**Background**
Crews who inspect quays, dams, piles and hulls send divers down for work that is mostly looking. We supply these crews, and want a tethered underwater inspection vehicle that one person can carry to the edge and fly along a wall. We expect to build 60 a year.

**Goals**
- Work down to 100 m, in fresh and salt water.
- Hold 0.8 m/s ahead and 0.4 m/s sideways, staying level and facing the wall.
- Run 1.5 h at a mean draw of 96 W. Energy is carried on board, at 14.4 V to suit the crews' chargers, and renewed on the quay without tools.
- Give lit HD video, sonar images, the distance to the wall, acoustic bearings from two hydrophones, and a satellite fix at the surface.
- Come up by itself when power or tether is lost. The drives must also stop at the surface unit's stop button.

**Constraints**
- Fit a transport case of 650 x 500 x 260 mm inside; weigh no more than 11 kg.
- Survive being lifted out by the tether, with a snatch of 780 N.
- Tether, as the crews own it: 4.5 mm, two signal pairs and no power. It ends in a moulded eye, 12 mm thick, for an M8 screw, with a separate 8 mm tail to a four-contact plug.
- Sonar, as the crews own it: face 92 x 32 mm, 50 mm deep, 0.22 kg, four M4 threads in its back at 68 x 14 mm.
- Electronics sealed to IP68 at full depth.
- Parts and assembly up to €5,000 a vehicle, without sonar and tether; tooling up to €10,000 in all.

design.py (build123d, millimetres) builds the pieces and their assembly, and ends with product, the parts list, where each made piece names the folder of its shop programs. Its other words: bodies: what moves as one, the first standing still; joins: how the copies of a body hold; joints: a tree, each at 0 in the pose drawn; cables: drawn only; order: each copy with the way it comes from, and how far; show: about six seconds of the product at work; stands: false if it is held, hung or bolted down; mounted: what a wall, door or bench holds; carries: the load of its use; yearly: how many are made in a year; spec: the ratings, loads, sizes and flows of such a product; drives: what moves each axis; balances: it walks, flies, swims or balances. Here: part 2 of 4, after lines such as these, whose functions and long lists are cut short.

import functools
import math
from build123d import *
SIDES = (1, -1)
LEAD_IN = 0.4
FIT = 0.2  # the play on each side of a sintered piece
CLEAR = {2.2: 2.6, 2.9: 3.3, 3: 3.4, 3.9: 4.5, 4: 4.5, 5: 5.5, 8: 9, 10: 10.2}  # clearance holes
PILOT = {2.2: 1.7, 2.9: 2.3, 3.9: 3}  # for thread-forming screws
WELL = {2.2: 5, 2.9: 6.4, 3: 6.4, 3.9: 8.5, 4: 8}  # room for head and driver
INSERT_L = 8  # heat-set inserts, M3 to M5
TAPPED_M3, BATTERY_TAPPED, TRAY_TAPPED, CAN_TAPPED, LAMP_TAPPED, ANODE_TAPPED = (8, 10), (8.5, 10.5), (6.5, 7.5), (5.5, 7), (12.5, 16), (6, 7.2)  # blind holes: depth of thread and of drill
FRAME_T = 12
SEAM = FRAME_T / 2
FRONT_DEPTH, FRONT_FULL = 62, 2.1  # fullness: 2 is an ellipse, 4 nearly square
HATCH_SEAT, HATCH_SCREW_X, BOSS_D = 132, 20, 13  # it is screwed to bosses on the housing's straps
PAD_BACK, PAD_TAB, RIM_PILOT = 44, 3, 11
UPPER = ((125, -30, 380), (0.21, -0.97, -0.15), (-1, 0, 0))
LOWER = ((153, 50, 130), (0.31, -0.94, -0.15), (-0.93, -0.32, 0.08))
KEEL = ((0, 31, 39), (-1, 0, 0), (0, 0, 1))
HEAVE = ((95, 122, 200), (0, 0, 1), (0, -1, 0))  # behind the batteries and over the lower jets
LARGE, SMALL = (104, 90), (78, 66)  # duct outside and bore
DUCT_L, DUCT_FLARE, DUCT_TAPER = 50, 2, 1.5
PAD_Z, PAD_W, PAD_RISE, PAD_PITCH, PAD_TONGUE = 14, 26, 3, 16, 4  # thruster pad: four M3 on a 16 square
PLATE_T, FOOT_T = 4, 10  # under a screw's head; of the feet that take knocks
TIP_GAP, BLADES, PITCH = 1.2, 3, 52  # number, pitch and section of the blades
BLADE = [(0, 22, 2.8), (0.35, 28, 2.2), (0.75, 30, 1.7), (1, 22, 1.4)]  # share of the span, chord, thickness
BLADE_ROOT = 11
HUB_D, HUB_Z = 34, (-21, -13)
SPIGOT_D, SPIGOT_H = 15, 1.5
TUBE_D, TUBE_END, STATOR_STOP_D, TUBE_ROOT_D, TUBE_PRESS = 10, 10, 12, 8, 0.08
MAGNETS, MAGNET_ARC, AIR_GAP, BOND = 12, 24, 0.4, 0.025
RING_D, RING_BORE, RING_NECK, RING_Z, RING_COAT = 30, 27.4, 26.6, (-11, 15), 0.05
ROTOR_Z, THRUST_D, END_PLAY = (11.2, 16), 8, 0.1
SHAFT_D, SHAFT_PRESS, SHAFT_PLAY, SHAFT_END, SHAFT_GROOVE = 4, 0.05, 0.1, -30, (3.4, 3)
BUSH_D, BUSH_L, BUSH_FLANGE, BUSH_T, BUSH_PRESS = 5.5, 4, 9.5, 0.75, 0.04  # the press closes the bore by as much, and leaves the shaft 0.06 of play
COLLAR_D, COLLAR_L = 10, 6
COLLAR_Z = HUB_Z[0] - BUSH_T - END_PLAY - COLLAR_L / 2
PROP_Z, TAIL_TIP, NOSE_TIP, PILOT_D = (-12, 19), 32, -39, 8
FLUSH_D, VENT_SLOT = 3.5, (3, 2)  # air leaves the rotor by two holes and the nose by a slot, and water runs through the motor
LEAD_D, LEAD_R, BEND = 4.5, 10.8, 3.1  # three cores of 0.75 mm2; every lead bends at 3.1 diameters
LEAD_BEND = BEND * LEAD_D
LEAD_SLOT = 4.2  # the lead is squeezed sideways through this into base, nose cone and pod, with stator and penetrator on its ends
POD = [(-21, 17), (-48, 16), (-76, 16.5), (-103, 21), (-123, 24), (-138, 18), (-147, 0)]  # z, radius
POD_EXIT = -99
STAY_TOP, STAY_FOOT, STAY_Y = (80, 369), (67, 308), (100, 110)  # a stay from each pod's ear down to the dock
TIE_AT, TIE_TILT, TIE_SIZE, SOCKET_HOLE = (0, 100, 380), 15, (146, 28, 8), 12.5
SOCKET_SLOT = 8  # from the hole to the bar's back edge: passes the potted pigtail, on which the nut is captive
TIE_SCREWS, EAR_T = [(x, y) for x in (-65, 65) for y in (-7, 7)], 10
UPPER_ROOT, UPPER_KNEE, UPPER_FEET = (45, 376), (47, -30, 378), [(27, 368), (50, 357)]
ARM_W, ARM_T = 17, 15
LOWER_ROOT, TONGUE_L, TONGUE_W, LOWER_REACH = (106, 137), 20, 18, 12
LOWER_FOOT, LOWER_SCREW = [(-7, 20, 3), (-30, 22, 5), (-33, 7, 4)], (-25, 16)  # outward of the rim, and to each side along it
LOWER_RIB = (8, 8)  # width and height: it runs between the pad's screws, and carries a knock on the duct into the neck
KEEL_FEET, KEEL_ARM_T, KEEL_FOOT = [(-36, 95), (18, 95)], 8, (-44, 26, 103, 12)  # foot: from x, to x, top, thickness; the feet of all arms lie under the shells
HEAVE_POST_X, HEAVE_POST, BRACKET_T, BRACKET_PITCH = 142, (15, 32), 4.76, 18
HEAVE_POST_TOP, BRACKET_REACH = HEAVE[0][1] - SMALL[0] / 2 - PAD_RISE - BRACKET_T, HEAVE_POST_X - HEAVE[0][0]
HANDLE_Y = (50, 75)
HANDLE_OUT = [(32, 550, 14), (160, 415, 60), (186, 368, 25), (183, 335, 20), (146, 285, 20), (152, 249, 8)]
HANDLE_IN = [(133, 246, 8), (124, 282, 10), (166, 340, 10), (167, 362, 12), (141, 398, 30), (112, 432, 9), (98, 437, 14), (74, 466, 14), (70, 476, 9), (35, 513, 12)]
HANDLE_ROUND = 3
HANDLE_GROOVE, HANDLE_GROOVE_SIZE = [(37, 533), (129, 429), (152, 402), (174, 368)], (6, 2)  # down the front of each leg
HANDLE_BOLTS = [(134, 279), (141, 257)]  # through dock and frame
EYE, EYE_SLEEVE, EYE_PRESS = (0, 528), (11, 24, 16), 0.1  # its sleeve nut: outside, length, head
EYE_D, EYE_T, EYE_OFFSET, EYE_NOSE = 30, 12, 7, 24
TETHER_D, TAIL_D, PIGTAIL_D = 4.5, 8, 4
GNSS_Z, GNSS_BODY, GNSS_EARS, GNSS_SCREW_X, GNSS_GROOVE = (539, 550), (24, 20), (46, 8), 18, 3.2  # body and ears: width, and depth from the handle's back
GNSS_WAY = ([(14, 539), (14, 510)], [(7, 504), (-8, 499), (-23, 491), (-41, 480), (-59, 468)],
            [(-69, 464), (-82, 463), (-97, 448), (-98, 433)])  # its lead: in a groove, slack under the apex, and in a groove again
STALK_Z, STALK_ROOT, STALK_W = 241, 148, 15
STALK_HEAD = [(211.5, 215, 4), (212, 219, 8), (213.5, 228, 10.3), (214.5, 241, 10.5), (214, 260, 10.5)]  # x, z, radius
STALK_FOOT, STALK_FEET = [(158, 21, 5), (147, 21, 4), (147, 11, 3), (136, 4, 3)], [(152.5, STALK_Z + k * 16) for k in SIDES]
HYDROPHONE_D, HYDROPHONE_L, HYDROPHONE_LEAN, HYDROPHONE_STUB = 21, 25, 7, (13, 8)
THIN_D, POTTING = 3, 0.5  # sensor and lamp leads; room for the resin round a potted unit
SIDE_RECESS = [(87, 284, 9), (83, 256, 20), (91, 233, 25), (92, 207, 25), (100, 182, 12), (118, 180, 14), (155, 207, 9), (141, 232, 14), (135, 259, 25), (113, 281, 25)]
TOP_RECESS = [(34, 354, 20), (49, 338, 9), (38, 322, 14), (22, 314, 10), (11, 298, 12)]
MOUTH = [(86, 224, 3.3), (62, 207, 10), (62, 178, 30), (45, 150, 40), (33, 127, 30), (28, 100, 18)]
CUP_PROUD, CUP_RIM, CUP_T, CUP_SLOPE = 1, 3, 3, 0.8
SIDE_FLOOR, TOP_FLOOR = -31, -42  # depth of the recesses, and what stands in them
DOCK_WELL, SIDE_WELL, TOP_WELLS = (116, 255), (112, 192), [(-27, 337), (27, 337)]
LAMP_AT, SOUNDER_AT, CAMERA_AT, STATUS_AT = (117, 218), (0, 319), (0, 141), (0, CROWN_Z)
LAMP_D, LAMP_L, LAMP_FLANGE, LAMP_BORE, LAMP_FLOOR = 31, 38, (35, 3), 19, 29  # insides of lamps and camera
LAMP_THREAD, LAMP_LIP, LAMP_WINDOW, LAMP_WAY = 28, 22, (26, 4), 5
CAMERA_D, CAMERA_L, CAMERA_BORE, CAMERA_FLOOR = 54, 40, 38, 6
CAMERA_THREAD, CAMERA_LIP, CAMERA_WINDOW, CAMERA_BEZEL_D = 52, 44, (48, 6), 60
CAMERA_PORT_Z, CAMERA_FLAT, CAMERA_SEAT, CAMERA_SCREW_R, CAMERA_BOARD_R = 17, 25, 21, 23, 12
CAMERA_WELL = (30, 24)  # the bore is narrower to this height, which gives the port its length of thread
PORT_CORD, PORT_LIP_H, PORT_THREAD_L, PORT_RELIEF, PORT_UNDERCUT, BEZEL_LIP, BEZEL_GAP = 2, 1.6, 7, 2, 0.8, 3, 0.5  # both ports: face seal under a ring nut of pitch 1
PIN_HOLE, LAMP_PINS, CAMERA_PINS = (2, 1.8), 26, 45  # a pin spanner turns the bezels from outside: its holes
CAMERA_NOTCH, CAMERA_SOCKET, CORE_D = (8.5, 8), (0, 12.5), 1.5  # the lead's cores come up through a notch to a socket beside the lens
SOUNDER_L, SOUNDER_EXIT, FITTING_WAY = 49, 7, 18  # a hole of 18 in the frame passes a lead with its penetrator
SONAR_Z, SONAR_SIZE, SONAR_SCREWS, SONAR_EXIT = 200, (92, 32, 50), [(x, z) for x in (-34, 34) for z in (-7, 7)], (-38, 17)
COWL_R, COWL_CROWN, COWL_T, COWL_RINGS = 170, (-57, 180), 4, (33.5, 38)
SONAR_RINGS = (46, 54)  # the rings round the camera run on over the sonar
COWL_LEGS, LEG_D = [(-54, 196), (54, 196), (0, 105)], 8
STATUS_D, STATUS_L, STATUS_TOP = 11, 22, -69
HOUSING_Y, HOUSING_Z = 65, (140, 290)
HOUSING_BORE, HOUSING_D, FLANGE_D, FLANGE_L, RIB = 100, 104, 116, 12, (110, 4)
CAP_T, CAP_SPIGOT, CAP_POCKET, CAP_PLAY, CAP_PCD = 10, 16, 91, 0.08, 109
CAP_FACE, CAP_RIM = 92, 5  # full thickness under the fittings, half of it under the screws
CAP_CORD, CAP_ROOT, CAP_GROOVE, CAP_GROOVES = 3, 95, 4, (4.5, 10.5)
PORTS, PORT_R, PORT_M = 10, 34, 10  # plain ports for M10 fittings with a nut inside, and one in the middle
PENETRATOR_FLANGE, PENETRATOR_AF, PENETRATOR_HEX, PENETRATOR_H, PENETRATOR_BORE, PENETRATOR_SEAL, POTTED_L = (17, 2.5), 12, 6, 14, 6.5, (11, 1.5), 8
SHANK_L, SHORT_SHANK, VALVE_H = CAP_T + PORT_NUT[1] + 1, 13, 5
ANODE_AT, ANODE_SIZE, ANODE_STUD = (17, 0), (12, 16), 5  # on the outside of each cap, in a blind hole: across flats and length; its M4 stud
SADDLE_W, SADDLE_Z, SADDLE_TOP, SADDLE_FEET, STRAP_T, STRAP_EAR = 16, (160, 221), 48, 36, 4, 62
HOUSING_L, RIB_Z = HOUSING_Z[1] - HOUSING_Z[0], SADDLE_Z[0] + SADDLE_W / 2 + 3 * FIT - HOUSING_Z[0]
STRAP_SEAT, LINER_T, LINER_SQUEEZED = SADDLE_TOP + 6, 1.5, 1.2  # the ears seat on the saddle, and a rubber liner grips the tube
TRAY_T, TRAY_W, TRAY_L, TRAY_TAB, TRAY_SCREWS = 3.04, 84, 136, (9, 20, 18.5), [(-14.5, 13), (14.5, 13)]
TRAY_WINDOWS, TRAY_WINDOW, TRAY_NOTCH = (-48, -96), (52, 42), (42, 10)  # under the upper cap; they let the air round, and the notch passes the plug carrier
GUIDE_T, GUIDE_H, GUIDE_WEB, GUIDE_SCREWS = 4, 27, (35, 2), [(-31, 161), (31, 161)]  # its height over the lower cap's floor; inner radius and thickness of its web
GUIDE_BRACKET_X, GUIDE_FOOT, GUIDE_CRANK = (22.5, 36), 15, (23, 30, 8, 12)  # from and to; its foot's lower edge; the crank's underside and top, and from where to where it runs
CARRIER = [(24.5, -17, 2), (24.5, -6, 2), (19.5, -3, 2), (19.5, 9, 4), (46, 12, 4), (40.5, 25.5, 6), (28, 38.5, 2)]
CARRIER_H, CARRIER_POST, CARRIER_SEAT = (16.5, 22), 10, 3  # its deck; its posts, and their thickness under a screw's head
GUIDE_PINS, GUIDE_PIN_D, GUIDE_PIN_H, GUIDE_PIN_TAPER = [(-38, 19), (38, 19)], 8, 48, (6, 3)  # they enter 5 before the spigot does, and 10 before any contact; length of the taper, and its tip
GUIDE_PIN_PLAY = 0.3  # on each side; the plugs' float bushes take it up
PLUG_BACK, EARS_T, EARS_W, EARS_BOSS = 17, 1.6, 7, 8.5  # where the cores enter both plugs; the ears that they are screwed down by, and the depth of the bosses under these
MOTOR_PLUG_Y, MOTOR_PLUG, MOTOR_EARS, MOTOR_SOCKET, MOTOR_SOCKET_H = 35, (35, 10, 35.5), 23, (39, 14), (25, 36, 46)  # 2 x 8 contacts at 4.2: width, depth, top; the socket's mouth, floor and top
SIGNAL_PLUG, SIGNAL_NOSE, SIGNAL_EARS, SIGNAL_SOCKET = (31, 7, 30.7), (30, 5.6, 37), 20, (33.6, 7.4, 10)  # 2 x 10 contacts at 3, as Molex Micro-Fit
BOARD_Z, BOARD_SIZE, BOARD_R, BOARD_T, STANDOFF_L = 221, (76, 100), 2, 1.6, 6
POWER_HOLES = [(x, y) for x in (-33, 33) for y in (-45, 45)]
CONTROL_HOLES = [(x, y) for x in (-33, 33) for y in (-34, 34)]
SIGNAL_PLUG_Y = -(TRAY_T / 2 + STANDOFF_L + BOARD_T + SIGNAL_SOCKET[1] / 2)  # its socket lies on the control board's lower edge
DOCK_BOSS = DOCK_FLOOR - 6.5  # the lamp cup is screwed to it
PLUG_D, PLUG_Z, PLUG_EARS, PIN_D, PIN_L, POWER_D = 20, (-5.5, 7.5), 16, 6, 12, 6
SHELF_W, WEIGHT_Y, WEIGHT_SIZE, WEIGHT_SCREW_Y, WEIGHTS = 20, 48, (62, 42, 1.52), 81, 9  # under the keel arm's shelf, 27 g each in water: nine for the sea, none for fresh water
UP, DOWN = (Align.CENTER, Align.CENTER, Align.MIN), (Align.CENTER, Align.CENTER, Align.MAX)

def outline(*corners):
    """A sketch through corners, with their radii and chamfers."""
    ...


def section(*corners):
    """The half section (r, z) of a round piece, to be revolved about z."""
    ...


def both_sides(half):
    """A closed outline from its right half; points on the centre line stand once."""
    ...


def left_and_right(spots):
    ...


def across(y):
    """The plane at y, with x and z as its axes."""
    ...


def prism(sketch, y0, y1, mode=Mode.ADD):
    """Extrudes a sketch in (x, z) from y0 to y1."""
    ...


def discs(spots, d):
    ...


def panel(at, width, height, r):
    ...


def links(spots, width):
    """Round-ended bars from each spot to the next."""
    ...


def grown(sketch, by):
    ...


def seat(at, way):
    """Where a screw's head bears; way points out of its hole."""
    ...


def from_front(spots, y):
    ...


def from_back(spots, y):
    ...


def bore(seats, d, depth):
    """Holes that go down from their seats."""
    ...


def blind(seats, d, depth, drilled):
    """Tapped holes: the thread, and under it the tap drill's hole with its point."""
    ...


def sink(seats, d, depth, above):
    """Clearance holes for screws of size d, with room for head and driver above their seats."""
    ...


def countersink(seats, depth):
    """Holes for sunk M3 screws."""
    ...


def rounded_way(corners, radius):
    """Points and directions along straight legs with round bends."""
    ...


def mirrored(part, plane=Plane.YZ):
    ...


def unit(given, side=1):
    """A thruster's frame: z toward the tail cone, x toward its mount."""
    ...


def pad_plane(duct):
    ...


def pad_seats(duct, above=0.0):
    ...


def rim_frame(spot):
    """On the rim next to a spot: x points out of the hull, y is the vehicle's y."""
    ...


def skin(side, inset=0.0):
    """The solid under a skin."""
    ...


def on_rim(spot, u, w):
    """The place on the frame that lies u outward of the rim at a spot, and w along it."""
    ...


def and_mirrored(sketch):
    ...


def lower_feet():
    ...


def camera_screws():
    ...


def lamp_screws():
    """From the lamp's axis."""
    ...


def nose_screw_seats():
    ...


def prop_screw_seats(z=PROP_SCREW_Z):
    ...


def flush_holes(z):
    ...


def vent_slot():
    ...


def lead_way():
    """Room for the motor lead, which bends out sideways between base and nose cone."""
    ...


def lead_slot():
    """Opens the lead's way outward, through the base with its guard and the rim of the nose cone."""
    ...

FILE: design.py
@functools.cache
def make_rotor_base():
    """Joins ring and shaft; its boss takes the forward thrust"""
    nose, spigot = TUBE_END + BUSH_T + END_PLAY, RING_NECK / 2 - RING_COAT - BOND
    with BuildPart() as base:
        revolve(section((SHAFT_D / 2, nose), (THRUST_D / 2, nose), (THRUST_D / 2, ROTOR_Z[0]), (spigot, ROTOR_Z[0], -LEAD_IN), (spigot, RING_Z[1]),
                        (RING_D / 2, RING_Z[1]), (RING_D / 2, ROTOR_Z[1], -0.3), (SHAFT_D / 2, ROTOR_Z[1])), Axis.Z)
        bore(prop_screw_seats(ROTOR_Z[1]), 3, 6)
        bore(flush_holes(ROTOR_Z[1]), FLUSH_D, 6)
    return base.part


@functools.cache
def make_shaft():
    """Knurled and pressed into the rotor base, ground where it runs, and grooved for the collar's set screw"""
    run, press, step = (SHAFT_D - SHAFT_PLAY) / 2, (SHAFT_D + SHAFT_PRESS) / 2, TUBE_END + BUSH_T + END_PLAY
    root, half = SHAFT_GROOVE[0] / 2, SHAFT_GROOVE[1] / 2
    with BuildPart() as shaft:
        revolve(section((0, SHAFT_END), (run, SHAFT_END, -0.3), (run, COLLAR_Z - half), (root, COLLAR_Z - half), (root, COLLAR_Z + half), (run, COLLAR_Z + half),
                        (run, step), (press, step), (press, ROTOR_Z[1], -0.3), (0, ROTOR_Z[1])), Axis.Z)
    return shaft.part


@functools.cache
def make_collar():
    """Takes the reverse thrust"""
    with BuildPart() as collar:
        revolve(section((SHAFT_D / 2, -COLLAR_L / 2), (COLLAR_D / 2, -COLLAR_L / 2, -LEAD_IN), (COLLAR_D / 2, COLLAR_L / 2, -LEAD_IN), (SHAFT_D / 2, COLLAR_L / 2)), Axis.Z)
        bore([seat((COLLAR_D / 2, 0, 0), (1, 0, 0))], 3, COLLAR_D / 2)
    return collar.part


@functools.cache
def make_bush():
    outer = (BUSH_D + BUSH_PRESS) / 2
    with BuildPart() as bush:
        revolve(section((SHAFT_D / 2, BUSH_T - BUSH_L), (outer, BUSH_T - BUSH_L, -0.3), (outer, 0), (BUSH_FLANGE / 2, 0), (BUSH_FLANGE / 2, BUSH_T), (SHAFT_D / 2, BUSH_T, -0.2)), Axis.Z)
    return bush.part


def propeller(duct, hand):
    """Its hub slips over the rotor. The blades have no camber, so they push alike both ways."""
    tip = duct[1] / 2 - TIP_GAP
    with BuildPart() as blade:
        for share, chord, thick in BLADE:
            r = BLADE_ROOT + share * (tip + 0.2 - BLADE_ROOT)
            with BuildSketch(Plane.YZ.offset(r)):
                SlotOverall(chord, thick, rotation=hand * math.degrees(math.atan(PITCH / (2 * math.pi * max(r, HUB_D / 2)))))
        loft()
        Cylinder(tip, DUCT_L, mode=Mode.INTERSECT)
    with BuildPart() as prop:
        with Locations((0, 0, PROP_Z[0])):
            Cylinder(HUB_D / 2, PROP_Z[1] - PROP_Z[0], align=UP)
        with PolarLocations(0, BLADES):
            add(blade.part)
        inner = RING_D / 2 + FIT
        revolve(section((0, PROP_Z[0]), (inner + LEAD_IN, PROP_Z[0]), (inner, PROP_Z[0] + LEAD_IN), (inner, ROTOR_Z[1]), (PILOT_D / 2 + FIT, ROTOR_Z[1]), (PILOT_D / 2 + FIT, PROP_Z[1]), (0, PROP_Z[1])), Axis.Z, mode=Mode.SUBTRACT)
        bore(prop_screw_seats(PROP_Z[1]), CLEAR[3], 4)
        bore(flush_holes(PROP_Z[1]), FLUSH_D, 4)
    return prop.part


@functools.cache
def make_large_propeller_right():
    return propeller(LARGE, 1)


@functools.cache
def make_large_propeller_left():
    return propeller(LARGE, -1)


@functools.cache
def make_small_propeller_right():
    return propeller(SMALL, 1)


@functools.cache
def make_small_propeller_left():
    return propeller(SMALL, -1)


def ogive(start, tip):
    with BuildSketch(Plane.XZ) as half:
        with BuildLine():
            Spline((HUB_D / 2, start), (HUB_D * 0.36, start + (tip - start) * 0.62), (0, tip), tangents=((0, tip - start), (-1, 0)))
            Polyline((0, tip), (0, start), (HUB_D / 2, start))
        make_face()
    return half.sketch


@functools.cache
def make_tail_cone():
    with BuildPart() as cone:
        revolve(ogive(PROP_Z[1], TAIL_TIP), Axis.Z)
        revolve(section((0, PROP_Z[1]), (0, PROP_Z[1] - 2), (PILOT_D / 2, PROP_Z[1] - 2, -LEAD_IN), (PILOT_D / 2, PROP_Z[1])), Axis.Z)
        sink(prop_screw_seats(), 3, 4, 12)
        bore(flush_holes(TAIL_TIP), FLUSH_D, TAIL_TIP - ROTOR_Z[1])
    return cone.part


def collar_room():
    r = SPIGOT_D / 2 + FIT
    return section((0, HUB_Z[0]), (r + LEAD_IN, HUB_Z[0]), (r, HUB_Z[0] - LEAD_IN), (r, HUB_Z[0] - 2), (COLLAR_D / 2 + 1, HUB_Z[0] - 4), (COLLAR_D / 2 + 1, SHAFT_END - 1), (0, SHAFT_END - 1))


@functools.cache
def make_nose_cone():
    with BuildPart() as cone:
        revolve(ogive(HUB_Z[0], NOSE_TIP), Axis.Z)
        revolve(collar_room(), Axis.Z, mode=Mode.SUBTRACT)
        vent_slot()
        add(lead_way(), mode=Mode.SUBTRACT)
        lead_slot()
        sink(nose_screw_seats(), 2.2, 4, 16)
    return cone.part


def tie_frame():
    return Pos(*TIE_AT) * Rot(TIE_TILT, 0, 0)


@functools.cache
def make_pod_right():
    """The upper thruster's long nose. It carries the lead and ends in a knuckle with an ear for the tie bar."""
    hull = unit(UPPER).inverse()
    tie = hull * tie_frame()
    with BuildPart() as pod:
        with BuildSketch(Plane.XZ):
            with BuildLine():
                Spline(*((r, z) for z, r in POD), tangents=((0, -1), (-1, 0)))
                Polyline(POD[-1][::-1], (0, POD[0][0]), POD[0][::-1])
            make_face()
        revolve(axis=Axis.Z)
        ear = panel((TIE_SCREWS[-1][0] + 13, 0), 40, TIE_SIZE[1], 6)
        extrude(ear.moved(tie), amount=-EAR_T)
        extrude(panel((TIE_SIZE[0] / 2 + 13, -1), 22, TIE_SIZE[1] - 4, 6).moved(tie), amount=2 * EAR_T)
        extrude(links([STAY_TOP, STAY_FOOT], 14).moved(hull * across(STAY_Y[1]).location), amount=STAY_Y[1] - STAY_Y[0])
        sink([hull * place for place in from_back([STAY_FOOT], STAY_Y[0] + PLATE_T)], 4, PLATE_T, STAY_Y[1] - STAY_Y[0])
        bore([tie * Pos(x, y) for x, y in TIE_SCREWS if x > 0], 5, EAR_T)
        revolve(collar_room(), Axis.Z, mode=Mode.SUBTRACT)
        vent_slot()
        bore(nose_screw_seats(), CLEAR[2.2], 4)
        with Locations(*nose_screw_seats()):
            Cylinder(WELL[2.2] / 2, -POD[-1][0], align=UP, mode=Mode.SUBTRACT)  # the driver's way
        bore([Pos(LEAD_R, 0, HUB_Z[0])], LEAD_D + 1.4, HUB_Z[0] - POD_EXIT - LEAD_BEND + 1)
        add(lead_way().moved(Pos(0, 0, POD_EXIT + LEAD_BEND - HUB_Z[1] + 1)), mode=Mode.SUBTRACT)
        half = LEAD_SLOT / 2
        slit = outline((LEAD_R - half, HUB_Z[0]), (LEAD_R - half, POD_EXIT - half, LEAD_BEND + half), (HUB_D, POD_EXIT - half),
                       (HUB_D, POD_EXIT + half), (LEAD_R + half, POD_EXIT + half, LEAD_BEND - half), (LEAD_R + half, HUB_Z[0]))
        prism(slit, 0, HUB_D, Mode.SUBTRACT)  # the lead is laid in from below
    return pod.part


@functools.cache
def make_pod_left():
    return mirrored(make_pod_right(), Plane.XZ)


@functools.cache
def make_tie_bar():
    """Ties the two pods together and carries the tether's socket."""
    with BuildPart() as bar:
        extrude(panel((0, 0), *TIE_SIZE[:2], 6), amount=TIE_SIZE[2])
        bore([Pos(x, y, TIE_SIZE[2]) for x, y in TIE_SCREWS], CLEAR[4], TIE_SIZE[2])
        bore([Pos(0, 0, TIE_SIZE[2])], SOCKET_HOLE, TIE_SIZE[2])
        extrude(links([(0, 0), (0, TIE_SIZE[1])], SOCKET_SLOT), amount=TIE_SIZE[2], mode=Mode.SUBTRACT)
    return bar.part


def arm_plate(place, duct):
    """The plate that meets a thruster's pad."""
    extrude(panel((0, 0), PAD_W, PAD_W, 5).moved(place * pad_plane(duct)), amount=PLATE_T)


def arm_screw_seats(place, duct):
    return [place * hole for hole in pad_seats(duct, PLATE_T)]


@functools.cache
def make_upper_arm_right():
    place = unit(UPPER)
    start = (place * pad_plane(LARGE) * Pos(0, 0, 1)).position
    knee, root = Vector(*UPPER_KNEE), Vector(UPPER_ROOT[0], -SEAM, UPPER_KNEE[2])
    with BuildPart() as arm:
        sections = [(start + Vector(-2, 0, 0), (1, -0.1, 0), 20), ((start + knee) / 2 + Vector(-3, -3, 0), (1, -1.2, 0), ARM_T), (knee, (0.3, -1, 0), ARM_T), (root, (0, -1, 0), ARM_T + 2)]
        loft([panel((0, 0), ARM_W, thick, 5).moved(Plane(at, x_dir=(0, 0, 1), z_dir=way).location) for at, way, thick in sections])
        arm_plate(place, LARGE)
        prism(links([UPPER_FEET[0], (UPPER_ROOT[0] - 3, UPPER_ROOT[1] - 3), UPPER_FEET[1]], 12), -SEAM - FOOT_T, -SEAM)
        sink(arm_screw_seats(place, LARGE), 3, PLATE_T, 30)
        sink(from_front(UPPER_FEET, -SEAM - FOOT_T), 4, FOOT_T, 10)
    return arm.part


def make_upper_arm_left():
    return mirrored(make_upper_arm_right())


@functools.cache
def make_lower_arm_right():
    """Its tongue lies in a slot of the frame, between the rims of the shells."""
    place, rim = unit(LOWER), rim_frame(LOWER_ROOT)
    tongue = outline(*((*on_rim(LOWER_ROOT, u, k * TONGUE_W / 2), *r) for u, k, *r in ((FIT - TONGUE_L, 1, 4), (FIT - TONGUE_L, -1, 4), (4, -1), (4, 1))))
    foot = outline(*((*on_rim(LOWER_ROOT, u, w), r) for w, u, r in both_sides([(w, u, r) for u, w, r in LOWER_FOOT])))
    neck, crest = PAD_W / 2 + LOWER_REACH / 2 - 2, PLATE_T + LOWER_RIB[1]
    rib = outline((1 - PAD_W / 2, 1), (neck, 1), (neck, crest), (PAD_PITCH / 2, crest), (1 - PAD_W / 2, PLATE_T + 1))
    with BuildPart() as arm:
        with BuildSketch(rim * Plane.YZ.offset(4).location):
            Rectangle(FRAME_T - 2 * FIT, TONGUE_W)
        with BuildSketch(place * pad_plane(SMALL) * Pos(0, neck, 1) * Rot(180, 0, 90)):
            Rectangle(LOWER_REACH, TONGUE_W + 2)
        loft()
        prism(tongue, FIT - SEAM, SEAM - FIT)
        extrude(panel((0, LOWER_REACH / 2), PAD_W, PAD_W + LOWER_REACH, 5).moved(place * pad_plane(SMALL)), amount=PLATE_T)
        extrude(rib.moved(place * pad_plane(SMALL) * Plane.YZ.location), amount=LOWER_RIB[0] / 2, both=True)
        prism(foot, -SEAM - FOOT_T, -SEAM)
        prism(tongue & foot, -SEAM, 0)
        sink(arm_screw_seats(place, SMALL), 3, PLATE_T, 45)
        bore(from_front(lower_feet(), -SEAM - FOOT_T), CLEAR[4], FOOT_T)
    return arm.part


def make_lower_arm_left():
    return mirrored(make_lower_arm_right())


def weight_seat():
    """On the underside of the keel arm's shelf."""
    return Pos(0, WEIGHT_SCREW_Y, (unit(KEEL) * pad_plane(SMALL)).position.Z + KEEL_ARM_T) * Rot(180, 0, 0)


def make_keel_arm():
    """Its broad foot is bolted through frame and ballast. The trim weights hang under its shelf, squared by the step"""
    place, (left, right, top, thick), shelf = unit(KEEL), KEEL_FOOT, weight_seat().position.Z
    pad = (place * pad_plane(SMALL)).position
    with BuildPart() as arm:
        prism(outline((left, top, 5), (left, shelf - 3, 4), (pad.X - PAD_W / 2, pad.Z), (right - 8, pad.Z), (right, shelf - 3, 4), (right, top, 5)) - discs(COWL_LEGS, LEG_D), SEAM, SEAM + thick)
        prism(outline((pad.X - PAD_W / 2, pad.Z), (SHELF_W, pad.Z), (SHELF_W, shelf), (pad.X - PAD_W / 2, shelf)), SEAM, WEIGHT_Y - FIT)
        extrude(links([(0, SEAM + thick - 1), (0, WEIGHT_SCREW_Y)], SHELF_W).moved(Pos(0, 0, shelf)), amount=INSERT_L)
        sink(arm_screw_seats(place, SMALL), 3, PLATE_T, top - pad.Z)
        bore(from_back(KEEL_FEET, SEAM + thick), CLEAR[5], thick)
        bore([weight_seat()], 6, INSERT_L)
    return arm.part


def heave_post_at():
    return HEAVE_POST_X, HEAVE[0][2] + PAD_Z


def bracket_holes():
    """For the pad's screws, sunk from below, and for the post's."""
    return [seat((x, y, 0), (0, 0, -1)) for x, y in pillars((0, 0), (PAD_PITCH, PAD_PITCH))], [Pos(BRACKET_REACH, v * BRACKET_PITCH / 2, BRACKET_T) for v in SIDES]


@functools.cache
def make_heave_bracket():
    """Reaches from the dock's post under the heave thruster's pad"""
    with BuildPart() as bracket:
        extrude(outline((-PAD_W / 2 - 1, -PAD_W / 2 - 1, 5), (BRACKET_REACH + 8, -HEAVE_POST[1] / 2, 6), (BRACKET_REACH + 8, HEAVE_POST[1] / 2, 6), (-PAD_W / 2 - 1, PAD_W / 2 + 1, 5)), amount=BRACKET_T, dir=(0, 0, 1))
        countersink(bracket_holes()[0], BRACKET_T)
        bore(bracket_holes()[1], CLEAR[4], BRACKET_T)
    return bracket.part


# ------------------------------------------------------------------ handle, tether fittings and stalks
def handle_outline():
    return outline(*both_sides([*HANDLE_OUT, *HANDLE_IN]))


def handle_holes():
    return {CLEAR[5]: left_and_right(HANDLE_BOLTS), EYE_SLEEVE[0]: [EYE]}


def gnss_screws():
    return left_and_right([(GNSS_SCREW_X, sum(GNSS_Z) / 2)])


def gnss_grooves():
    """The centre lines of the grooves that the receiver's lead is pressed into."""
    return [[(p.X, p.Y) for p, _ in rounded_way(way, BEND * THIN_D)] for way in GNSS_WAY[::2]]


def gnss_pockets():
    """The receiver's seat in the handle's back, open to the sky: outlines and depths."""
    return [(panel((0, GNSS_Z[1] - FIT / 2), width + 2 * FIT, 2 * (GNSS_Z[1] - GNSS_Z[0]) + FIT, 3), depth) for width, depth in (GNSS_EARS, GNSS_BODY)]


def handle_grooves():
    return and_mirrored(links(HANDLE_GROOVE, HANDLE_GROOVE_SIZE[0]))


def make_handle():
    with BuildPart() as handle:
        prism(handle_outline(), *HANDLE_Y)
        fillet(handle.faces().filter_by(Axis.Y).edges(), HANDLE_ROUND)
        for d, spots in handle_holes().items():
            bore(from_back(spots, HANDLE_Y[1]), d, HANDLE_Y[1] - HANDLE_Y[0])
        prism(handle_grooves(), HANDLE_Y[0], HANDLE_Y[0] + HANDLE_GROOVE_SIZE[1], Mode.SUBTRACT)
        for pocket, depth in [*gnss_pockets(), *((links(way, GNSS_GROOVE), GNSS_GROOVE) for way in gnss_grooves())]:
            prism(pocket, HANDLE_Y[1] - depth, HANDLE_Y[1], Mode.SUBTRACT)
        bore(from_back(gnss_screws(), HANDLE_Y[1] - GNSS_EARS[1]), PILOT[2.9], RIM_PILOT)
    return handle.part


@functools.cache
def make_gnss_antenna():
    """A potted puck; y = 0 is the handle's back, and the patch faces up."""
    with BuildPart() as antenna:
        for width, depth in (GNSS_BODY, GNSS_EARS):
            prism(outline((-width / 2, GNSS_Z[0], 3), (width / 2, GNSS_Z[0], 3), (width / 2, GNSS_Z[1], 1), (-width / 2, GNSS_Z[1], 1)), -depth, 0)
        sink(from_back(gnss_screws(), PLATE_T - GNSS_EARS[1]), 2.9, PLATE_T, GNSS_EARS[1])
    return antenna.part


@functools.cache
def make_eye_nut():
    """A knurled sleeve nut with a low round head, pressed into the handle from the front."""
    outer, length, head = (EYE_SLEEVE[0] + EYE_PRESS) / 2, EYE_SLEEVE[1], EYE_SLEEVE[2] / 2
    return keyed(section((4, -length), (outer, -length, -0.6), (outer, 0), (head, 0), (head, 1), (head / 2, 4), (0, 4), (0, -2), (4, -2)), 5, 4, 3)


@functools.cache
def make_eye_bolt():
    """Wing screw DIN 316 M8 x 30: the eye goes on after the plug and comes off before it, without a tool."""
    with BuildPart() as screw:
        revolve(section(*shank(8, 30), (4, 0), (8, 0), (6.25, 10), (0, 10)), Axis.Z)
        prism(outline(*both_sides([(6, 2), (19.5, 10, 6), (19.5, 20, 5), (8, 20, 5), (3, 9)])), -2, 2)
    return screw.part


@functools.cache
def make_tether_eye():
    """The tether's moulded termination: its aramid ends round the eye, and only the slack tail goes on to the plug; behind the handle"""
    with BuildPart() as eye:
        Cylinder(EYE_D / 2, EYE_T, align=UP)
        fillet(eye.edges().filter_by(GeomType.CIRCLE), 1.5)
        for at, way, d in (((-EYE_OFFSET, 0), (0, 1, 0), TETHER_D), ((0, -EYE_OFFSET), (1, 0, 0), TAIL_D)):
            with Locations(seat((*at, EYE_T / 2), way)):
                Cone(EYE_T / 2 - 0.5, d / 2 + 1, EYE_NOSE, align=UP)
        bore([Pos(0, 0, EYE_T)], CLEAR[8], EYE_T)
    return eye.part


@functools.cache
def make_tether_socket():
    """Wet-mate bulkhead socket with four contacts: the line pair and the enable loop."""
    with BuildPart() as socket:
        revolve(section((0, -36), (4, -36), (5.5, -26), (5.5, -18), (6, -18), (6, 0), (9.5, 0), (9.5, 4, -0.5), (8, 4), (8, 16, -0.5), (5.5, 16), (5.5, 6), (0, 6)), Axis.Z)
        with Locations((5.2, 0, 11)):
            Box(1.6, 2, 10)  # the key
    return socket.part


@functools.cache
def make_tether_plug():
    with BuildPart() as plug:
        revolve(section((0, 6), (5.4, 6, -0.5), (5.4, 16), (8, 16), (8, 44), (6.5, 44), (6.5, 58), (4.6, 76), (0, 76)), Axis.Z)
        with Locations((5.2, 0, 11)):
            Box(2, 2.3, 10, mode=Mode.SUBTRACT)
    return plug.part


@functools.cache
def make_locking_sleeve():
    with BuildPart() as sleeve:
        revolve(section((8, 5), (12, 5, 1), (12, 30, 30), (9.5, 54, 2), (6.7, 54), (6.7, 44), (8.2, 44), (8.2, 16), (8, 16)), Axis.Z)
        with Locations((0, 0, 16)), PolarLocations(12.6, 10):
            Cylinder(1.4, 24, mode=Mode.SUBTRACT)
    return sleeve.part


def hydrophone_place(side=1):
    x, z, _ = STALK_HEAD[-1]
    return Pos(side * x, 0, z) * Rot(0, -side * HYDROPHONE_LEAN, 0)


def stalk_way():
    """The corners of the lead's way from the hydrophone through head and stem."""
    x, z, _ = STALK_HEAD[-1]
    return [(x + 1, 0, z - HYDROPHONE_STUB[1]), (x + 1, 0, STALK_Z), (STALK_ROOT + 14, 0, STALK_Z), (STALK_ROOT - 8, -SEAM - FOOT_T - 6, STALK_Z)]


@functools.cache
def make_stalk_right():
    top = hydrophone_place()
    with BuildPart() as stalk:
        loft([*(discs([(x, 0)], 2 * r).moved(Pos(0, 0, z)) for x, z, r in STALK_HEAD[:-1]), discs([(0, 0)], HYDROPHONE_D).moved(top)])
        extrude(panel((0, STALK_Z), FRAME_T - 2 * FIT, STALK_W, 4).moved(Plane.YZ.offset(STALK_ROOT).location), amount=STALK_HEAD[-1][0] - STALK_ROOT)
        prism(outline(*((x, STALK_Z + w, r) for w, x, r in both_sides([(w, x, r) for x, w, r in STALK_FOOT]))), -SEAM - FOOT_T, -SEAM)
        prism(panel(((STALK_ROOT + STALK_FOOT[0][0]) / 2, STALK_Z), STALK_FOOT[0][0] - STALK_ROOT, STALK_W, 0.5), -SEAM, 0)
        bore([top], HYDROPHONE_STUB[0] + POTTING, HYDROPHONE_STUB[1] + 2)
        way = rounded_way(stalk_way(), BEND * THIN_D)
        path = Wire([Edge.make_line(a, b) if (u - v).length < 1e-6 else Edge.make_tangent_arc(a, u, b) for (a, u), (b, v) in zip(way, way[1:])])
        sweep(discs([(0, 0)], THIN_D + 1.6).moved(Pos(way[0][0])), path, mode=Mode.SUBTRACT)
        bore(from_front(STALK_FEET, -SEAM - FOOT_T), CLEAR[4], FOOT_T)
    return stalk.part


def make_stalk_left():
    return mirrored(make_stalk_right())


@functools.cache
def make_hydrophone():
    stub, r = HYDROPHONE_STUB, HYDROPHONE_D / 2
    with BuildPart() as capsule:
        revolve(section((0, -stub[1]), (stub[0] / 2, -stub[1], -0.6), (stub[0] / 2, 0), (r, 0), (r - 1.5, HYDROPHONE_L, 7.5), (0, HYDROPHONE_L)), Axis.Z)
    return capsule.part


# ------------------------------------------------------------------ the face
def recess_cup(sketch, floor, at, wells):
    """A black dish that fills an opening of the front shell. Its collar holds a lamp or the sounder down on the frame; its wells (spot, y) stand on the frame or a dock."""
    centre = sketch.face().center()
    mouth = grown(sketch, -CUP_RIM).face()
    bottom = mouth.scale(CUP_SLOPE, about=centre)
    with BuildPart() as cup:
        prism(sketch, -FRONT_DEPTH - 2 * SEAM, floor + CUP_T)
        add(skin(-1).moved(Pos(0, -CUP_PROUD, 0)), mode=Mode.INTERSECT)
        loft([mouth.moved(across(-FRONT_DEPTH - SEAM).location), bottom.moved(across(floor).location)], mode=Mode.SUBTRACT)
        prism(discs([at], LAMP_FLANGE[0] + 3), floor - 4, -SEAM)
        for spot, y in wells:
            prism(discs([spot], WELL[3.9] + 3.5), floor + 1, y)
            sink(from_front([spot], y - PLATE_T), 3.9, PLATE_T, FRONT_DEPTH)
        bore(from_back([at], -SEAM), LAMP_FLANGE[0] + 2 * FIT, LAMP_FLANGE[1])
        bore(from_back([at], -SEAM), LAMP_D + 2 * LEAD_IN, FRONT_DEPTH + SEAM)
    return cup.part


@functools.cache
def make_lamp_cup_right():
    return recess_cup(outline(*SIDE_RECESS), SIDE_FLOOR, LAMP_AT, [(DOCK_WELL, DOCK_BOSS), (SIDE_WELL, -SEAM)])


def make_lamp_cup_left():
    return mirrored(make_lamp_cup_right())


def make_sounder_cup():
    return recess_cup(outline(*both_sides(TOP_RECESS)), TOP_FLOOR, SOUNDER_AT, [(spot, -SEAM) for spot in TOP_WELLS])


def make_cowl():
    """The black shield under the brow: the sonar looks through its slot, the camera through its ringed eye."""
    centre = (0, COWL_CROWN[0] + COWL_R, COWL_CROWN[1])
    with BuildPart() as cowl:
        prism(outline(*both_sides(MOUTH)), COWL_CROWN[0] - 1, -SEAM)
        with Locations(centre):
            Sphere(COWL_R, mode=Mode.INTERSECT)
            Sphere(COWL_R - COWL_T, mode=Mode.SUBTRACT)
        add([cowl_ring(r) for r in COWL_RINGS], mode=Mode.SUBTRACT)
        for x, z in COWL_LEGS:
            prism(discs([(x, z)], LEG_D), centre[1] - math.sqrt((COWL_R - COWL_T) ** 2 - (math.hypot(x, z - centre[2]) - LEG_D / 2) ** 2) - 0.2, -SEAM)
        prism(links([(0, MOUTH[0][1] - 1), STATUS_AT], 5), COWL_CROWN[0] + 7, COWL_CROWN[0] + 17)  # carries the status lamp
        prism(discs([STATUS_AT], STATUS_D + 5), STATUS_TOP + 9, COWL_CROWN[0] + 17)
        bore(from_front([STATUS_AT], STATUS_TOP), STATUS_D + POTTING, STATUS_L)
        bore(from_front([STATUS_AT], STATUS_TOP), THIN_D + 2, FRONT_DEPTH)
        prism(panel((0, SONAR_Z), SONAR_SIZE[0] + 1, SONAR_SIZE[1] + 1, 6.5), COWL_CROWN[0] - 1, -SEAM, Mode.SUBTRACT)
        bore(from_back([CAMERA_AT], -SEAM), CAMERA_BEZEL_D + 1, FRONT_DEPTH)
        bore(from_back(COWL_LEGS, -SEAM), PILOT[2.9], 10)
    return cowl.part


def cowl_ring(r):
    """A groove in the cowl's sphere, round the point where the camera's axis leaves it."""
    drop = CAMERA_AT[1] - COWL_CROWN[1]
    way = Vector(0, -math.sqrt(COWL_R ** 2 - drop ** 2), drop).normalized()
    return Solid.make_torus(r, 1.2).moved(seat(Vector(0, COWL_CROWN[0] + COWL_R, COWL_CROWN[1]) + way * math.sqrt(COWL_R ** 2 - r ** 2), way))

def port_end(thread, lip, length, opening):
    """Corners of a can's front: thread with its relief, the shoulder for the O-ring and the lip that the window sits on."""
    shoulder = length - PORT_LIP_H
    back = shoulder - PORT_THREAD_L
    return [(thread / 2 - PORT_UNDERCUT, back - PORT_RELIEF), (thread / 2 - PORT_UNDERCUT, back), (thread / 2, back), (thread / 2, shoulder, -0.6), (lip / 2, shoulder), (lip / 2, length), (opening / 2, length)]


def pin_holes(window, apart):
    return [Pos(0, k * apart / 2, window[1] + BEZEL_LIP) for k in SIDES]


def port_bezel(d, thread, window, opening, pins, steps=()):
    """A ring nut that draws a window down on its lip; z = 0 is the lip."""
    top, back = window[1] + BEZEL_LIP, BEZEL_GAP - PORT_LIP_H - PORT_THREAD_L
    front = [corner for r, drop in steps for corner in ((r, top - drop), (r, top - drop + 1))]
    with BuildPart() as bezel:
        revolve(section((thread / 2, back), (d / 2, back, -LEAD_IN), (d / 2, top - len(steps), -0.6), *front, (opening / 2, top, -0.8), (opening / 2, window[1]),
                        (window[0] / 2 + FIT, window[1]), (window[0] / 2 + FIT, BEZEL_GAP), (thread / 2, BEZEL_GAP)), Axis.Z)
        bore(pin_holes(window, pins), *PIN_HOLE)
    return bezel.part


def window(size):
    with BuildPart() as disc:
        Cylinder(size[0] / 2, size[1], align=UP)
    return disc.part


def lamp_screw_seats():
    return [seat((x, y, 0), (0, 0, -1)) for x, y in lamp_screws()]


@functools.cache
def make_lamp_body():
    """Its solid tail carries the LEDs' heat to the water; in air their driver dims them, which spares window and frame"""
    neck = LAMP_L - PORT_LIP_H - PORT_THREAD_L - PORT_RELIEF
    with BuildPart() as body:
        revolve(section((LAMP_WAY / 2, 0), (LAMP_FLANGE[0] / 2, 0, -LEAD_IN), (LAMP_FLANGE[0] / 2, LAMP_FLANGE[1]), (LAMP_D / 2, LAMP_FLANGE[1]), (LAMP_D / 2, neck),
                        *port_end(LAMP_THREAD, LAMP_LIP, LAMP_L, LAMP_BORE), (LAMP_BORE / 2, LAMP_FLOOR), (LAMP_WAY / 2, LAMP_FLOOR)), Axis.Z)
        blind([Rot(180, 0, 0)], PORT_M, *LAMP_TAPPED)
        blind(lamp_screw_seats(), 3, *CAN_TAPPED)
    return body.part


@functools.cache
def make_lamp_bezel():
    return port_bezel(LAMP_D, LAMP_THREAD, LAMP_WINDOW, LAMP_LIP - 1, LAMP_PINS)


@functools.cache
def make_lamp_window():
    return window(LAMP_WINDOW)


@functools.cache
def make_led_module():
    """Three LEDs and their lenses on an aluminium board with a hole for the leads"""
    with BuildPart() as module:
        Cylinder(LAMP_BORE / 2 - 0.1, 1.6, align=UP)
        with Locations((0, 0, 1.6)), PolarLocations(5.2, 3):
            Cone(2, 3.9, LAMP_L - LAMP_FLOOR - 2, align=UP)
        bore([Pos(0, 0, 1.6)], 4, 2)
    return module.part


def camera_port():
    return seat((CAMERA_FLAT, 0, CAMERA_PORT_Z), (1, 0, 0))


def can_screw_seats():
    return [seat((x - CAMERA_AT[0], z - CAMERA_AT[1], 0), (0, 0, -1)) for x, z in camera_screws()]


@functools.cache
def make_camera_can():
    neck = CAMERA_L - PORT_LIP_H - PORT_THREAD_L - PORT_RELIEF
    with BuildPart() as can:
        revolve(section((0, 0), (CAMERA_D / 2, 0, -LEAD_IN), (CAMERA_D / 2, neck), *port_end(CAMERA_THREAD, CAMERA_LIP, CAMERA_L, CAMERA_BORE),
                        (CAMERA_BORE / 2, CAMERA_WELL[1]), (CAMERA_WELL[0] / 2, CAMERA_WELL[1]), (CAMERA_WELL[0] / 2, CAMERA_FLOOR), (0, CAMERA_FLOOR)), Axis.Z)
        with Locations(camera_port()):
            Box(CAMERA_SEAT, CAMERA_D, 4, align=UP, mode=Mode.SUBTRACT)  # the penetrator's seat
        bore([camera_port()], PORT_M, CAP_T + 2)
        blind(can_screw_seats(), 3, *CAN_TAPPED)
    return can.part


@functools.cache
def make_camera_bezel():
    return port_bezel(CAMERA_BEZEL_D, CAMERA_THREAD, CAMERA_WINDOW, CAMERA_BORE + 2, CAMERA_PINS, steps=((CAMERA_BEZEL_D / 2 - 2.5, 2), (CAMERA_BEZEL_D / 2 - 5.5, 1)))


@functools.cache
def make_camera_window():
    return window(CAMERA_WINDOW)


@functools.cache
def make_camera_module():
    """An HD board camera with an M12 lens, on a round heat spreader"""
    depth, board = CAMERA_L - CAMERA_FLOOR, CAMERA_WELL[1] - CAMERA_FLOOR + 0.5
    with BuildPart() as camera:
        Cylinder(CAMERA_WELL[0] / 2 - 0.1, 2, align=UP)
        with Locations((0, 0, 2)), PolarLocations(CAMERA_BOARD_R, 4, 45):
            Cylinder(1.75, board - 2, align=UP)
        revolve(section((0, board), (17.5, board), (17.5, board + BOARD_T), (8, board + BOARD_T), (8, 25), (6, 25), (6, 28), (8.5, 28), (8.5, depth - 1, -0.6), (5, depth - 1), (0, depth - 0.5)), Axis.Z)
        with Locations((*CAMERA_SOCKET, board + BOARD_T)):
            Box(8, 6, 5, align=UP)
        extrude(panel((CAMERA_NOTCH[0] + 10, 0), 20, CAMERA_NOTCH[1], 2), amount=board + BOARD_T, mode=Mode.SUBTRACT)
    return camera.part


@functools.cache
def make_sonar():
    width, height, depth = SONAR_SIZE
    with BuildPart() as sonar:
        extrude(panel((0, 0), width, height, 6), amount=depth)
        with Locations((0, COWL_CROWN[1] - SONAR_Z, -COWL_CROWN[0] - SEAM - COWL_R)):
            Sphere(COWL_R - 0.5, rotation=(90, 0, 0), mode=Mode.INTERSECT)
        add([cowl_ring(r).moved(on_front((0, SONAR_Z)).inverse()) for r in SONAR_RINGS], mode=Mode.SUBTRACT)
        with Locations(seat((SONAR_EXIT[0], -height / 2, SONAR_EXIT[1]), (0, -1, 0))):
            Cone(5, 3.5, 10, align=UP)
        bore([seat((x, y, 0), (0, 0, -1)) for x, y in SONAR_SCREWS], 4, 10)
    return sonar.part


@functools.cache
def make_sounder():
    with BuildPart() as sounder:
        revolve(section((0, 0), (LAMP_FLANGE[0] / 2, 0, -LEAD_IN), (LAMP_FLANGE[0] / 2, LAMP_FLANGE[1]), (LAMP_D / 2, LAMP_FLANGE[1]), (LAMP_D / 2, SOUNDER_L, 5), (0, SOUNDER_L)), Axis.Z)
        with Locations((0, SOUNDER_EXIT, 0)):
            Cylinder(3.8, 6, align=DOWN)  # the lead's gland
    return sounder.part


@functools.cache
def make_status_lamp():
    with BuildPart() as lamp:
        revolve(section((0, -STATUS_L), (STATUS_D / 2, -STATUS_L, -0.6), (STATUS_D / 2, 0, 2), (0, 0)), Axis.Z)
    return lamp.part


# ------------------------------------------------------------------ pressure housing
def cap_place(end):
    """The upper (1) or lower (-1) cap: z = 0 on the tube's end, z outward, y toward the back."""
    return Pos(0, HOUSING_Y, HOUSING_Z[end > 0]) * Rot(0, 90 - 90 * end, 0)


def cap_screw_spots(z=0.0):
    return [Rot(0, 0, 45 + 90 * k) * Pos(CAP_PCD / 2, 0, z) for k in range(4)]


def port_spots(z=CAP_T):
    return [Pos(PORT_R * math.sin(2 * math.pi * k / PORTS), PORT_R * math.cos(2 * math.pi * k / PORTS), z) for k in range(PORTS)]


def tube_screw_seats():
    return [end * spot for end in (Pos(0, 0, HOUSING_L), Rot(0, 180, 0)) for spot in cap_screw_spots()]


@functools.cache
def make_housing_tube():
    """The lower saddle lies between flange and rib. The bore has 20 degree lead-ins for the O-rings."""
    inner, wall, flange, rib, lead = HOUSING_BORE / 2, HOUSING_D / 2, FLANGE_D / 2, RIB[0] / 2, (0.7, 2)
    with BuildPart() as tube:
        revolve(section((inner, lead[1]), (inner + lead[0], 0), (flange, 0, -LEAD_IN), (flange, FLANGE_L), (wall, FLANGE_L), (wall, RIB_Z), (rib, RIB_Z), (rib, RIB_Z + RIB[1]), (wall, RIB_Z + RIB[1]),
                        (wall, HOUSING_L - FLANGE_L), (flange, HOUSING_L - FLANGE_L), (flange, HOUSING_L, -LEAD_IN), (inner + lead[0], HOUSING_L), (inner, HOUSING_L - lead[1])), Axis.Z)
        blind(tube_screw_seats(), 3, *TAPPED_M3)
    return tube.part


@functools.cache
def make_end_cap():
    spigot, root, half = (HOUSING_BORE - CAP_PLAY) / 2, CAP_ROOT / 2, CAP_GROOVE / 2
    grooves = [corner for z in CAP_GROOVES for corner in ((spigot, half - z), (root, half - z), (root, -half - z), (spigot, -half - z))]
    with BuildPart() as cap:
        revolve(section((0, CAP_T), (CAP_FACE / 2, CAP_T, -0.6), (CAP_FACE / 2, CAP_RIM, -2), (FLANGE_D / 2, CAP_RIM, -0.6), (FLANGE_D / 2, 0), (spigot, 0), *grooves,
                        (spigot, -CAP_SPIGOT, -0.8), (CAP_POCKET / 2, -CAP_SPIGOT, -LEAD_IN), (CAP_POCKET / 2, 0), (0, 0)), Axis.Z)
        bore([*port_spots(), Pos(0, 0, CAP_T)], CLEAR[PORT_M], CAP_T)
        bore(cap_screw_spots(CAP_RIM), CLEAR[3], CAP_RIM)
        blind([Pos(*ANODE_AT, CAP_T)], 4, *ANODE_TAPPED)
        blind([seat((x, y, 0), (0, 0, -1)) for x, y in TRAY_SCREWS], 3, *TRAY_TAPPED)
    return cap.part


def port_fitting(nose_d, height, lead_d=0, length=SHANK_L):
    """An M10 fitting with a face O-ring in its flange, and a hexagon; z = 0 is the wall. A lead is potted in its throat."""
    (seal, cord), (flange, thick) = PENETRATOR_SEAL, PENETRATOR_FLANGE
    with BuildPart() as fitting:
        with BuildSketch():
            RegularPolygon(PENETRATOR_AF / 2, 6, major_radius=False, rotation=30)
        extrude(amount=min(PENETRATOR_HEX, height))
        revolve(section((0, -length), (PORT_M / 2, -length, -0.6), (PORT_M / 2, 0), (flange / 2, 0), (flange / 2, thick, -0.4), (nose_d / 2, thick), (nose_d / 2, height, -0.8), (0, height)), Axis.Z)
        revolve(section((seal / 2, 0), (seal / 2 + 1.3 * cord, 0), (seal / 2 + 1.3 * cord, 0.8 * cord), (seal / 2, 0.8 * cord)), Axis.Z, mode=Mode.SUBTRACT)
        if lead_d:
            mouth, throat, half = PENETRATOR_BORE / 2, lead_d / 2, POTTED_L / 2
            revolve(section((0, -length), (mouth, -length), (mouth, -half), (throat, -half), (throat, half), (mouth, half), (mouth, height), (0, height)), Axis.Z, mode=Mode.SUBTRACT)
    return fitting.part


@functools.cache
def make_motor_penetrator():
    return port_fitting(11, PENETRATOR_H, LEAD_D)


@functools.cache
def make_sensor_penetrator():
    return port_fitting(11, PENETRATOR_H, THIN_D)


@functools.cache
def make_battery_penetrator():
    return port_fitting(11, PENETRATOR_H, POWER_D)


@functools.cache
def make_tether_penetrator():
    return port_fitting(11, PENETRATOR_H, PIGTAIL_D)


@functools.cache
def make_can_penetrator():
    """Screwed into a lamp or the camera while the lead's other end is still free."""
    return port_fitting(11, PENETRATOR_H, THIN_D, CAP_T)


@functools.cache
def make_vent_plug():
    return port_fitting(11, 12)


@functools.cache
def make_blanking_plug():
    return port_fitting(11, PENETRATOR_HEX + 1)


@functools.cache
def make_anode():
    """Zinc that wastes in place of the housing, cast on a steel stud. The stud meets bare metal in a masked thread; it seals nothing, and is changed with the housing shut."""
    with BuildPart() as anode:
        with BuildSketch():
            RegularPolygon(ANODE_SIZE[0] / 2, 6, major_radius=False, rotation=30)
        extrude(amount=ANODE_SIZE[1])
        chamfer(anode.faces().sort_by(Axis.Z)[-1].edges(), 1)
        revolve(section(*shank(4, ANODE_STUD), (2, 0), (0, 0)), Axis.Z)
    return anode.part


@functools.cache
def make_depth_sensor():
    return port_fitting(9, 11)


@functools.cache
def make_saddle():
    with BuildPart() as saddle:
        with BuildSketch():
            add(outline((-SADDLE_FEET - 8, SEAM), (SADDLE_FEET + 8, SEAM, 2), (STRAP_EAR + 6, SADDLE_TOP - 14, 4), (STRAP_EAR + 6, SADDLE_TOP), (-STRAP_EAR - 6, SADDLE_TOP), (-STRAP_EAR - 6, SADDLE_TOP - 14, 4)))
            add(discs([(0, HOUSING_Y)], HOUSING_D), mode=Mode.SUBTRACT)
        extrude(amount=SADDLE_W / 2, both=True)
        sink(from_back([(k * SADDLE_FEET, 0) for k in SIDES], SEAM + PLATE_T), 4, PLATE_T, SADDLE_TOP)
        bore(from_back([(k * STRAP_EAR, 0) for k in SIDES], SADDLE_TOP), 5, INSERT_L + 3)
    return saddle.part


@functools.cache
def make_strap():
    inner, outer, low = HOUSING_D / 2 + LINER_SQUEEZED, HOUSING_D / 2 + LINER_SQUEEZED + STRAP_T, SADDLE_TOP
    with BuildPart() as strap:
        with BuildSketch():
            add(links([(0, 0), (0, HOUSING_Y)], 2 * outer))
            add(panel((0, (low + STRAP_SEAT) / 2), 2 * STRAP_EAR + 12, STRAP_SEAT - low, 1))
            add(and_mirrored(panel((HATCH_SCREW_X, HATCH_SEAT - 15), BOSS_D, 30, 1)))
            add(links([(0, 0), (0, HOUSING_Y)], 2 * inner), mode=Mode.SUBTRACT)
            with Locations((0, low)):
                Rectangle(4 * outer, 4 * outer, align=(Align.CENTER, Align.MAX), mode=Mode.SUBTRACT)
        extrude(amount=SADDLE_W / 2 - FIT, both=True)
        bore(from_back([(k * STRAP_EAR, 0) for k in SIDES], STRAP_SEAT), CLEAR[4], STRAP_SEAT - low)
        bore(from_back(left_and_right([(HATCH_SCREW_X, 0)]), HATCH_SEAT), 5, INSERT_L + 2)
    return strap.part


@functools.cache
def make_strap_liner():
    inner, half = HOUSING_D / 2, SADDLE_W / 2 - 1
    with BuildPart() as liner:
        revolve(section((inner, -half), (inner + LINER_T, -half), (inner + LINER_T, half), (inner, half)), Axis.Z, 180)
    return liner.part


def tray_holes():
    """Tapped M3, as (x, z) under the upper cap."""
    return [*((x, BOARD_Z + y - HOUSING_Z[1]) for x, y in POWER_HOLES + CONTROL_HOLES), *((x, z - HOUSING_Z[1]) for x, z in GUIDE_SCREWS)]


def tray_outline(tabs_end):
    (near, far, _), bend = TRAY_TAB, -2 * TRAY_T
    with BuildSketch() as plate:
        add(outline(*both_sides([(TRAY_NOTCH[0] / 2, TRAY_NOTCH[1] - TRAY_L, 3), (TRAY_NOTCH[0] / 2, -TRAY_L, 3), (TRAY_W / 2, -TRAY_L, 3),
                                 (TRAY_W / 2, bend - 14, 3), (far, bend - 14, 3), (far, tabs_end), (near, tabs_end), (near, bend - 8, 3)])))
        add([panel((0, z), *TRAY_WINDOW, 6) for z in TRAY_WINDOWS], mode=Mode.SUBTRACT)
    return plate.sketch


@functools.cache
def make_tray():
    """Hangs from the upper cap by two bent tabs, with a board on each face."""
    half, (near, far, reach), r = TRAY_T / 2, TRAY_TAB, TRAY_T
    top = -TRAY_T - r
    with BuildPart() as tray:
        prism(tray_outline(top), -half, half)
        tab = outline((-half, top - 1), (-half, 0, r + TRAY_T), (reach, 0), (reach, -TRAY_T), (half, -TRAY_T, r), (half, top - 1))
        for x in (near, -far):
            extrude(tab.moved(Plane.YZ.offset(x).location), amount=far - near, dir=(1, 0, 0))
        bore([Pos(x, y) for x, y in TRAY_SCREWS], CLEAR[3], TRAY_T)
        bore(from_back(tray_holes(), half), 3, TRAY_T)
    return tray.part


def motor_ears():
    return left_and_right([(MOTOR_EARS, MOTOR_PLUG_Y)])


def signal_ears():
    return left_and_right([(SIGNAL_EARS, SIGNAL_PLUG_Y)])


def upright(sketch, z0, z1, mode=Mode.ADD):
    """Extrudes a sketch in (x, y) from z0 up to z1."""
    return extrude(sketch.moved(Pos(0, 0, z0)), amount=z1 - z0, dir=(0, 0, 1), mode=mode)


@functools.cache
def make_tray_guide():
    """Centres the tray's free end in the tube, and holds the motors' socket. Its web stops the lower cap's pins at every turn but the right one."""
    r, top, (inner, web), floor, face = HOUSING_BORE / 2 - 0.3, GUIDE_H + GUIDE_T, GUIDE_WEB, MOTOR_SOCKET_H[1], TRAY_T / 2
    screws = [(x, z - HOUSING_Z[0]) for x, z in GUIDE_SCREWS]
    (near, far), (low, high, start, end), tip = GUIDE_BRACKET_X, GUIDE_CRANK, MOTOR_PLUG_Y - 2
    bracket = outline((face, GUIDE_FOOT), (face + PLATE_T, GUIDE_FOOT), (start, low), (end + 2, low), (end + 6, GUIDE_H), (tip, GUIDE_H), (tip, floor), (end + 2, floor), (end, high, 2), (face, high))
    with BuildPart() as guide:
        revolve(section((inner, GUIDE_H), (r, GUIDE_H, -1), (r, top, -LEAD_IN), (r - 3, top), (r - 3, GUIDE_H + web), (inner, GUIDE_H + web)), Axis.Z)
        upright(panel((0, face + PLATE_T / 2), 2 * r - 3, PLATE_T, 0.5), GUIDE_H, top)
        upright(panel((0, MOTOR_PLUG_Y - 1), MOTOR_SOCKET[0] + 6, MOTOR_SOCKET[1] + 4, 4), GUIDE_H, top)
        upright(discs(motor_ears(), EARS_W + 3) + discs(GUIDE_PINS, GUIDE_PIN_D + 5), GUIDE_H, floor)
        for x in (near, -far):
            extrude(bracket.moved(Plane.YZ.offset(x).location), amount=far - near, dir=(1, 0, 0))
        upright(panel((0, -FIT), TRAY_W + 1, TRAY_T + 2 * FIT, 0.2), GUIDE_H, top, Mode.SUBTRACT)
        upright(panel((0, MOTOR_PLUG_Y), *(size + 2 * FIT for size in MOTOR_SOCKET), 1), GUIDE_H, floor, Mode.SUBTRACT)
        bore([Pos(x, y, floor) for x, y in GUIDE_PINS], GUIDE_PIN_D + 2 * GUIDE_PIN_PLAY, floor)
        bore([Pos(x, y, floor) for x, y in motor_ears()], PILOT[2.9], floor)
        sink(from_back(screws, face + PLATE_T), 3, PLATE_T, tip)
    return guide.part


@functools.cache
def make_plug_carrier():
    """Stands on the lower cap and holds both plugs in open forks, so that they go in with their short cores on. Its pins find the tray guide."""
    (low, high), (taper, tip), r, ears = CARRIER_H, GUIDE_PIN_TAPER, GUIDE_PIN_D / 2, motor_ears() + signal_ears()
    pin = Solid.revolve(section((0, high), (r, high), (r, GUIDE_PIN_H - taper), (tip / 2, GUIDE_PIN_H), (0, GUIDE_PIN_H)).face(), 360, Axis.Z)
    with BuildPart() as carrier:
        upright(outline(*both_sides(CARRIER)), low, high)
        upright(discs(TRAY_SCREWS, CARRIER_POST), 0, low)
        upright(discs(ears, EARS_W - 0.5), high - EARS_BOSS, low)
        with Locations(*GUIDE_PINS):
            add(pin)
        for y, (width, depth, _) in ((MOTOR_PLUG_Y, MOTOR_PLUG), (SIGNAL_PLUG_Y, SIGNAL_PLUG)):
            upright(panel((0, y + math.copysign(depth / 2, y)), width + 2, 2 * depth + 2, 1), low, high, Mode.SUBTRACT)
        sink([Pos(x, y, CARRIER_SEAT) for x, y in TRAY_SCREWS], 3, CARRIER_SEAT, high)
        bore([Pos(x, y, high) for x, y in ears], PILOT[2.9], EARS_BOSS)
    return carrier.part


def eared(ears, z):
    """A connector's flange, with a hole in each ear."""
    upright(links(ears, EARS_W) - discs(ears, CLEAR[2.9]), z, z + EARS_T)


def blind_plug(y, body, nose, ears):
    with BuildPart() as plug:
        upright(panel((0, y), *body[:2], 1), PLUG_BACK, body[2])
        upright(panel((0, y), *nose[:2], 1), PLUG_BACK, nose[2])
        chamfer(plug.faces().sort_by(Axis.Z)[-1].edges(), 0.8)
        eared(ears, CARRIER_H[1])
    return plug.part


@functools.cache
def make_motor_plug():
    return blind_plug(MOTOR_PLUG_Y, MOTOR_PLUG, MOTOR_PLUG, motor_ears())


@functools.cache
def make_signal_plug():
    return blind_plug(SIGNAL_PLUG_Y, SIGNAL_PLUG, SIGNAL_NOSE, signal_ears())


def shroud(y, size, nose, mouth, floor, top, funnel):
    """A socket's body, open below for the nose of its plug."""
    with BuildPart() as body:
        upright(panel((0, y), *size[:2], 0.8), mouth, top)
        upright(panel((0, y), nose[0] + FIT, nose[1] + FIT, 1), mouth, floor, Mode.SUBTRACT)
        chamfer(body.faces().sort_by(Axis.Z)[0].inner_wires()[0].edges(), funnel)
    return body.part


@functools.cache
def make_motor_socket():
    """On the tails of the speed controllers."""
    with BuildPart() as socket:
        add(shroud(MOTOR_PLUG_Y, MOTOR_SOCKET, MOTOR_PLUG, *MOTOR_SOCKET_H, 1))
        eared(motor_ears(), MOTOR_SOCKET_H[1])
    return socket.part
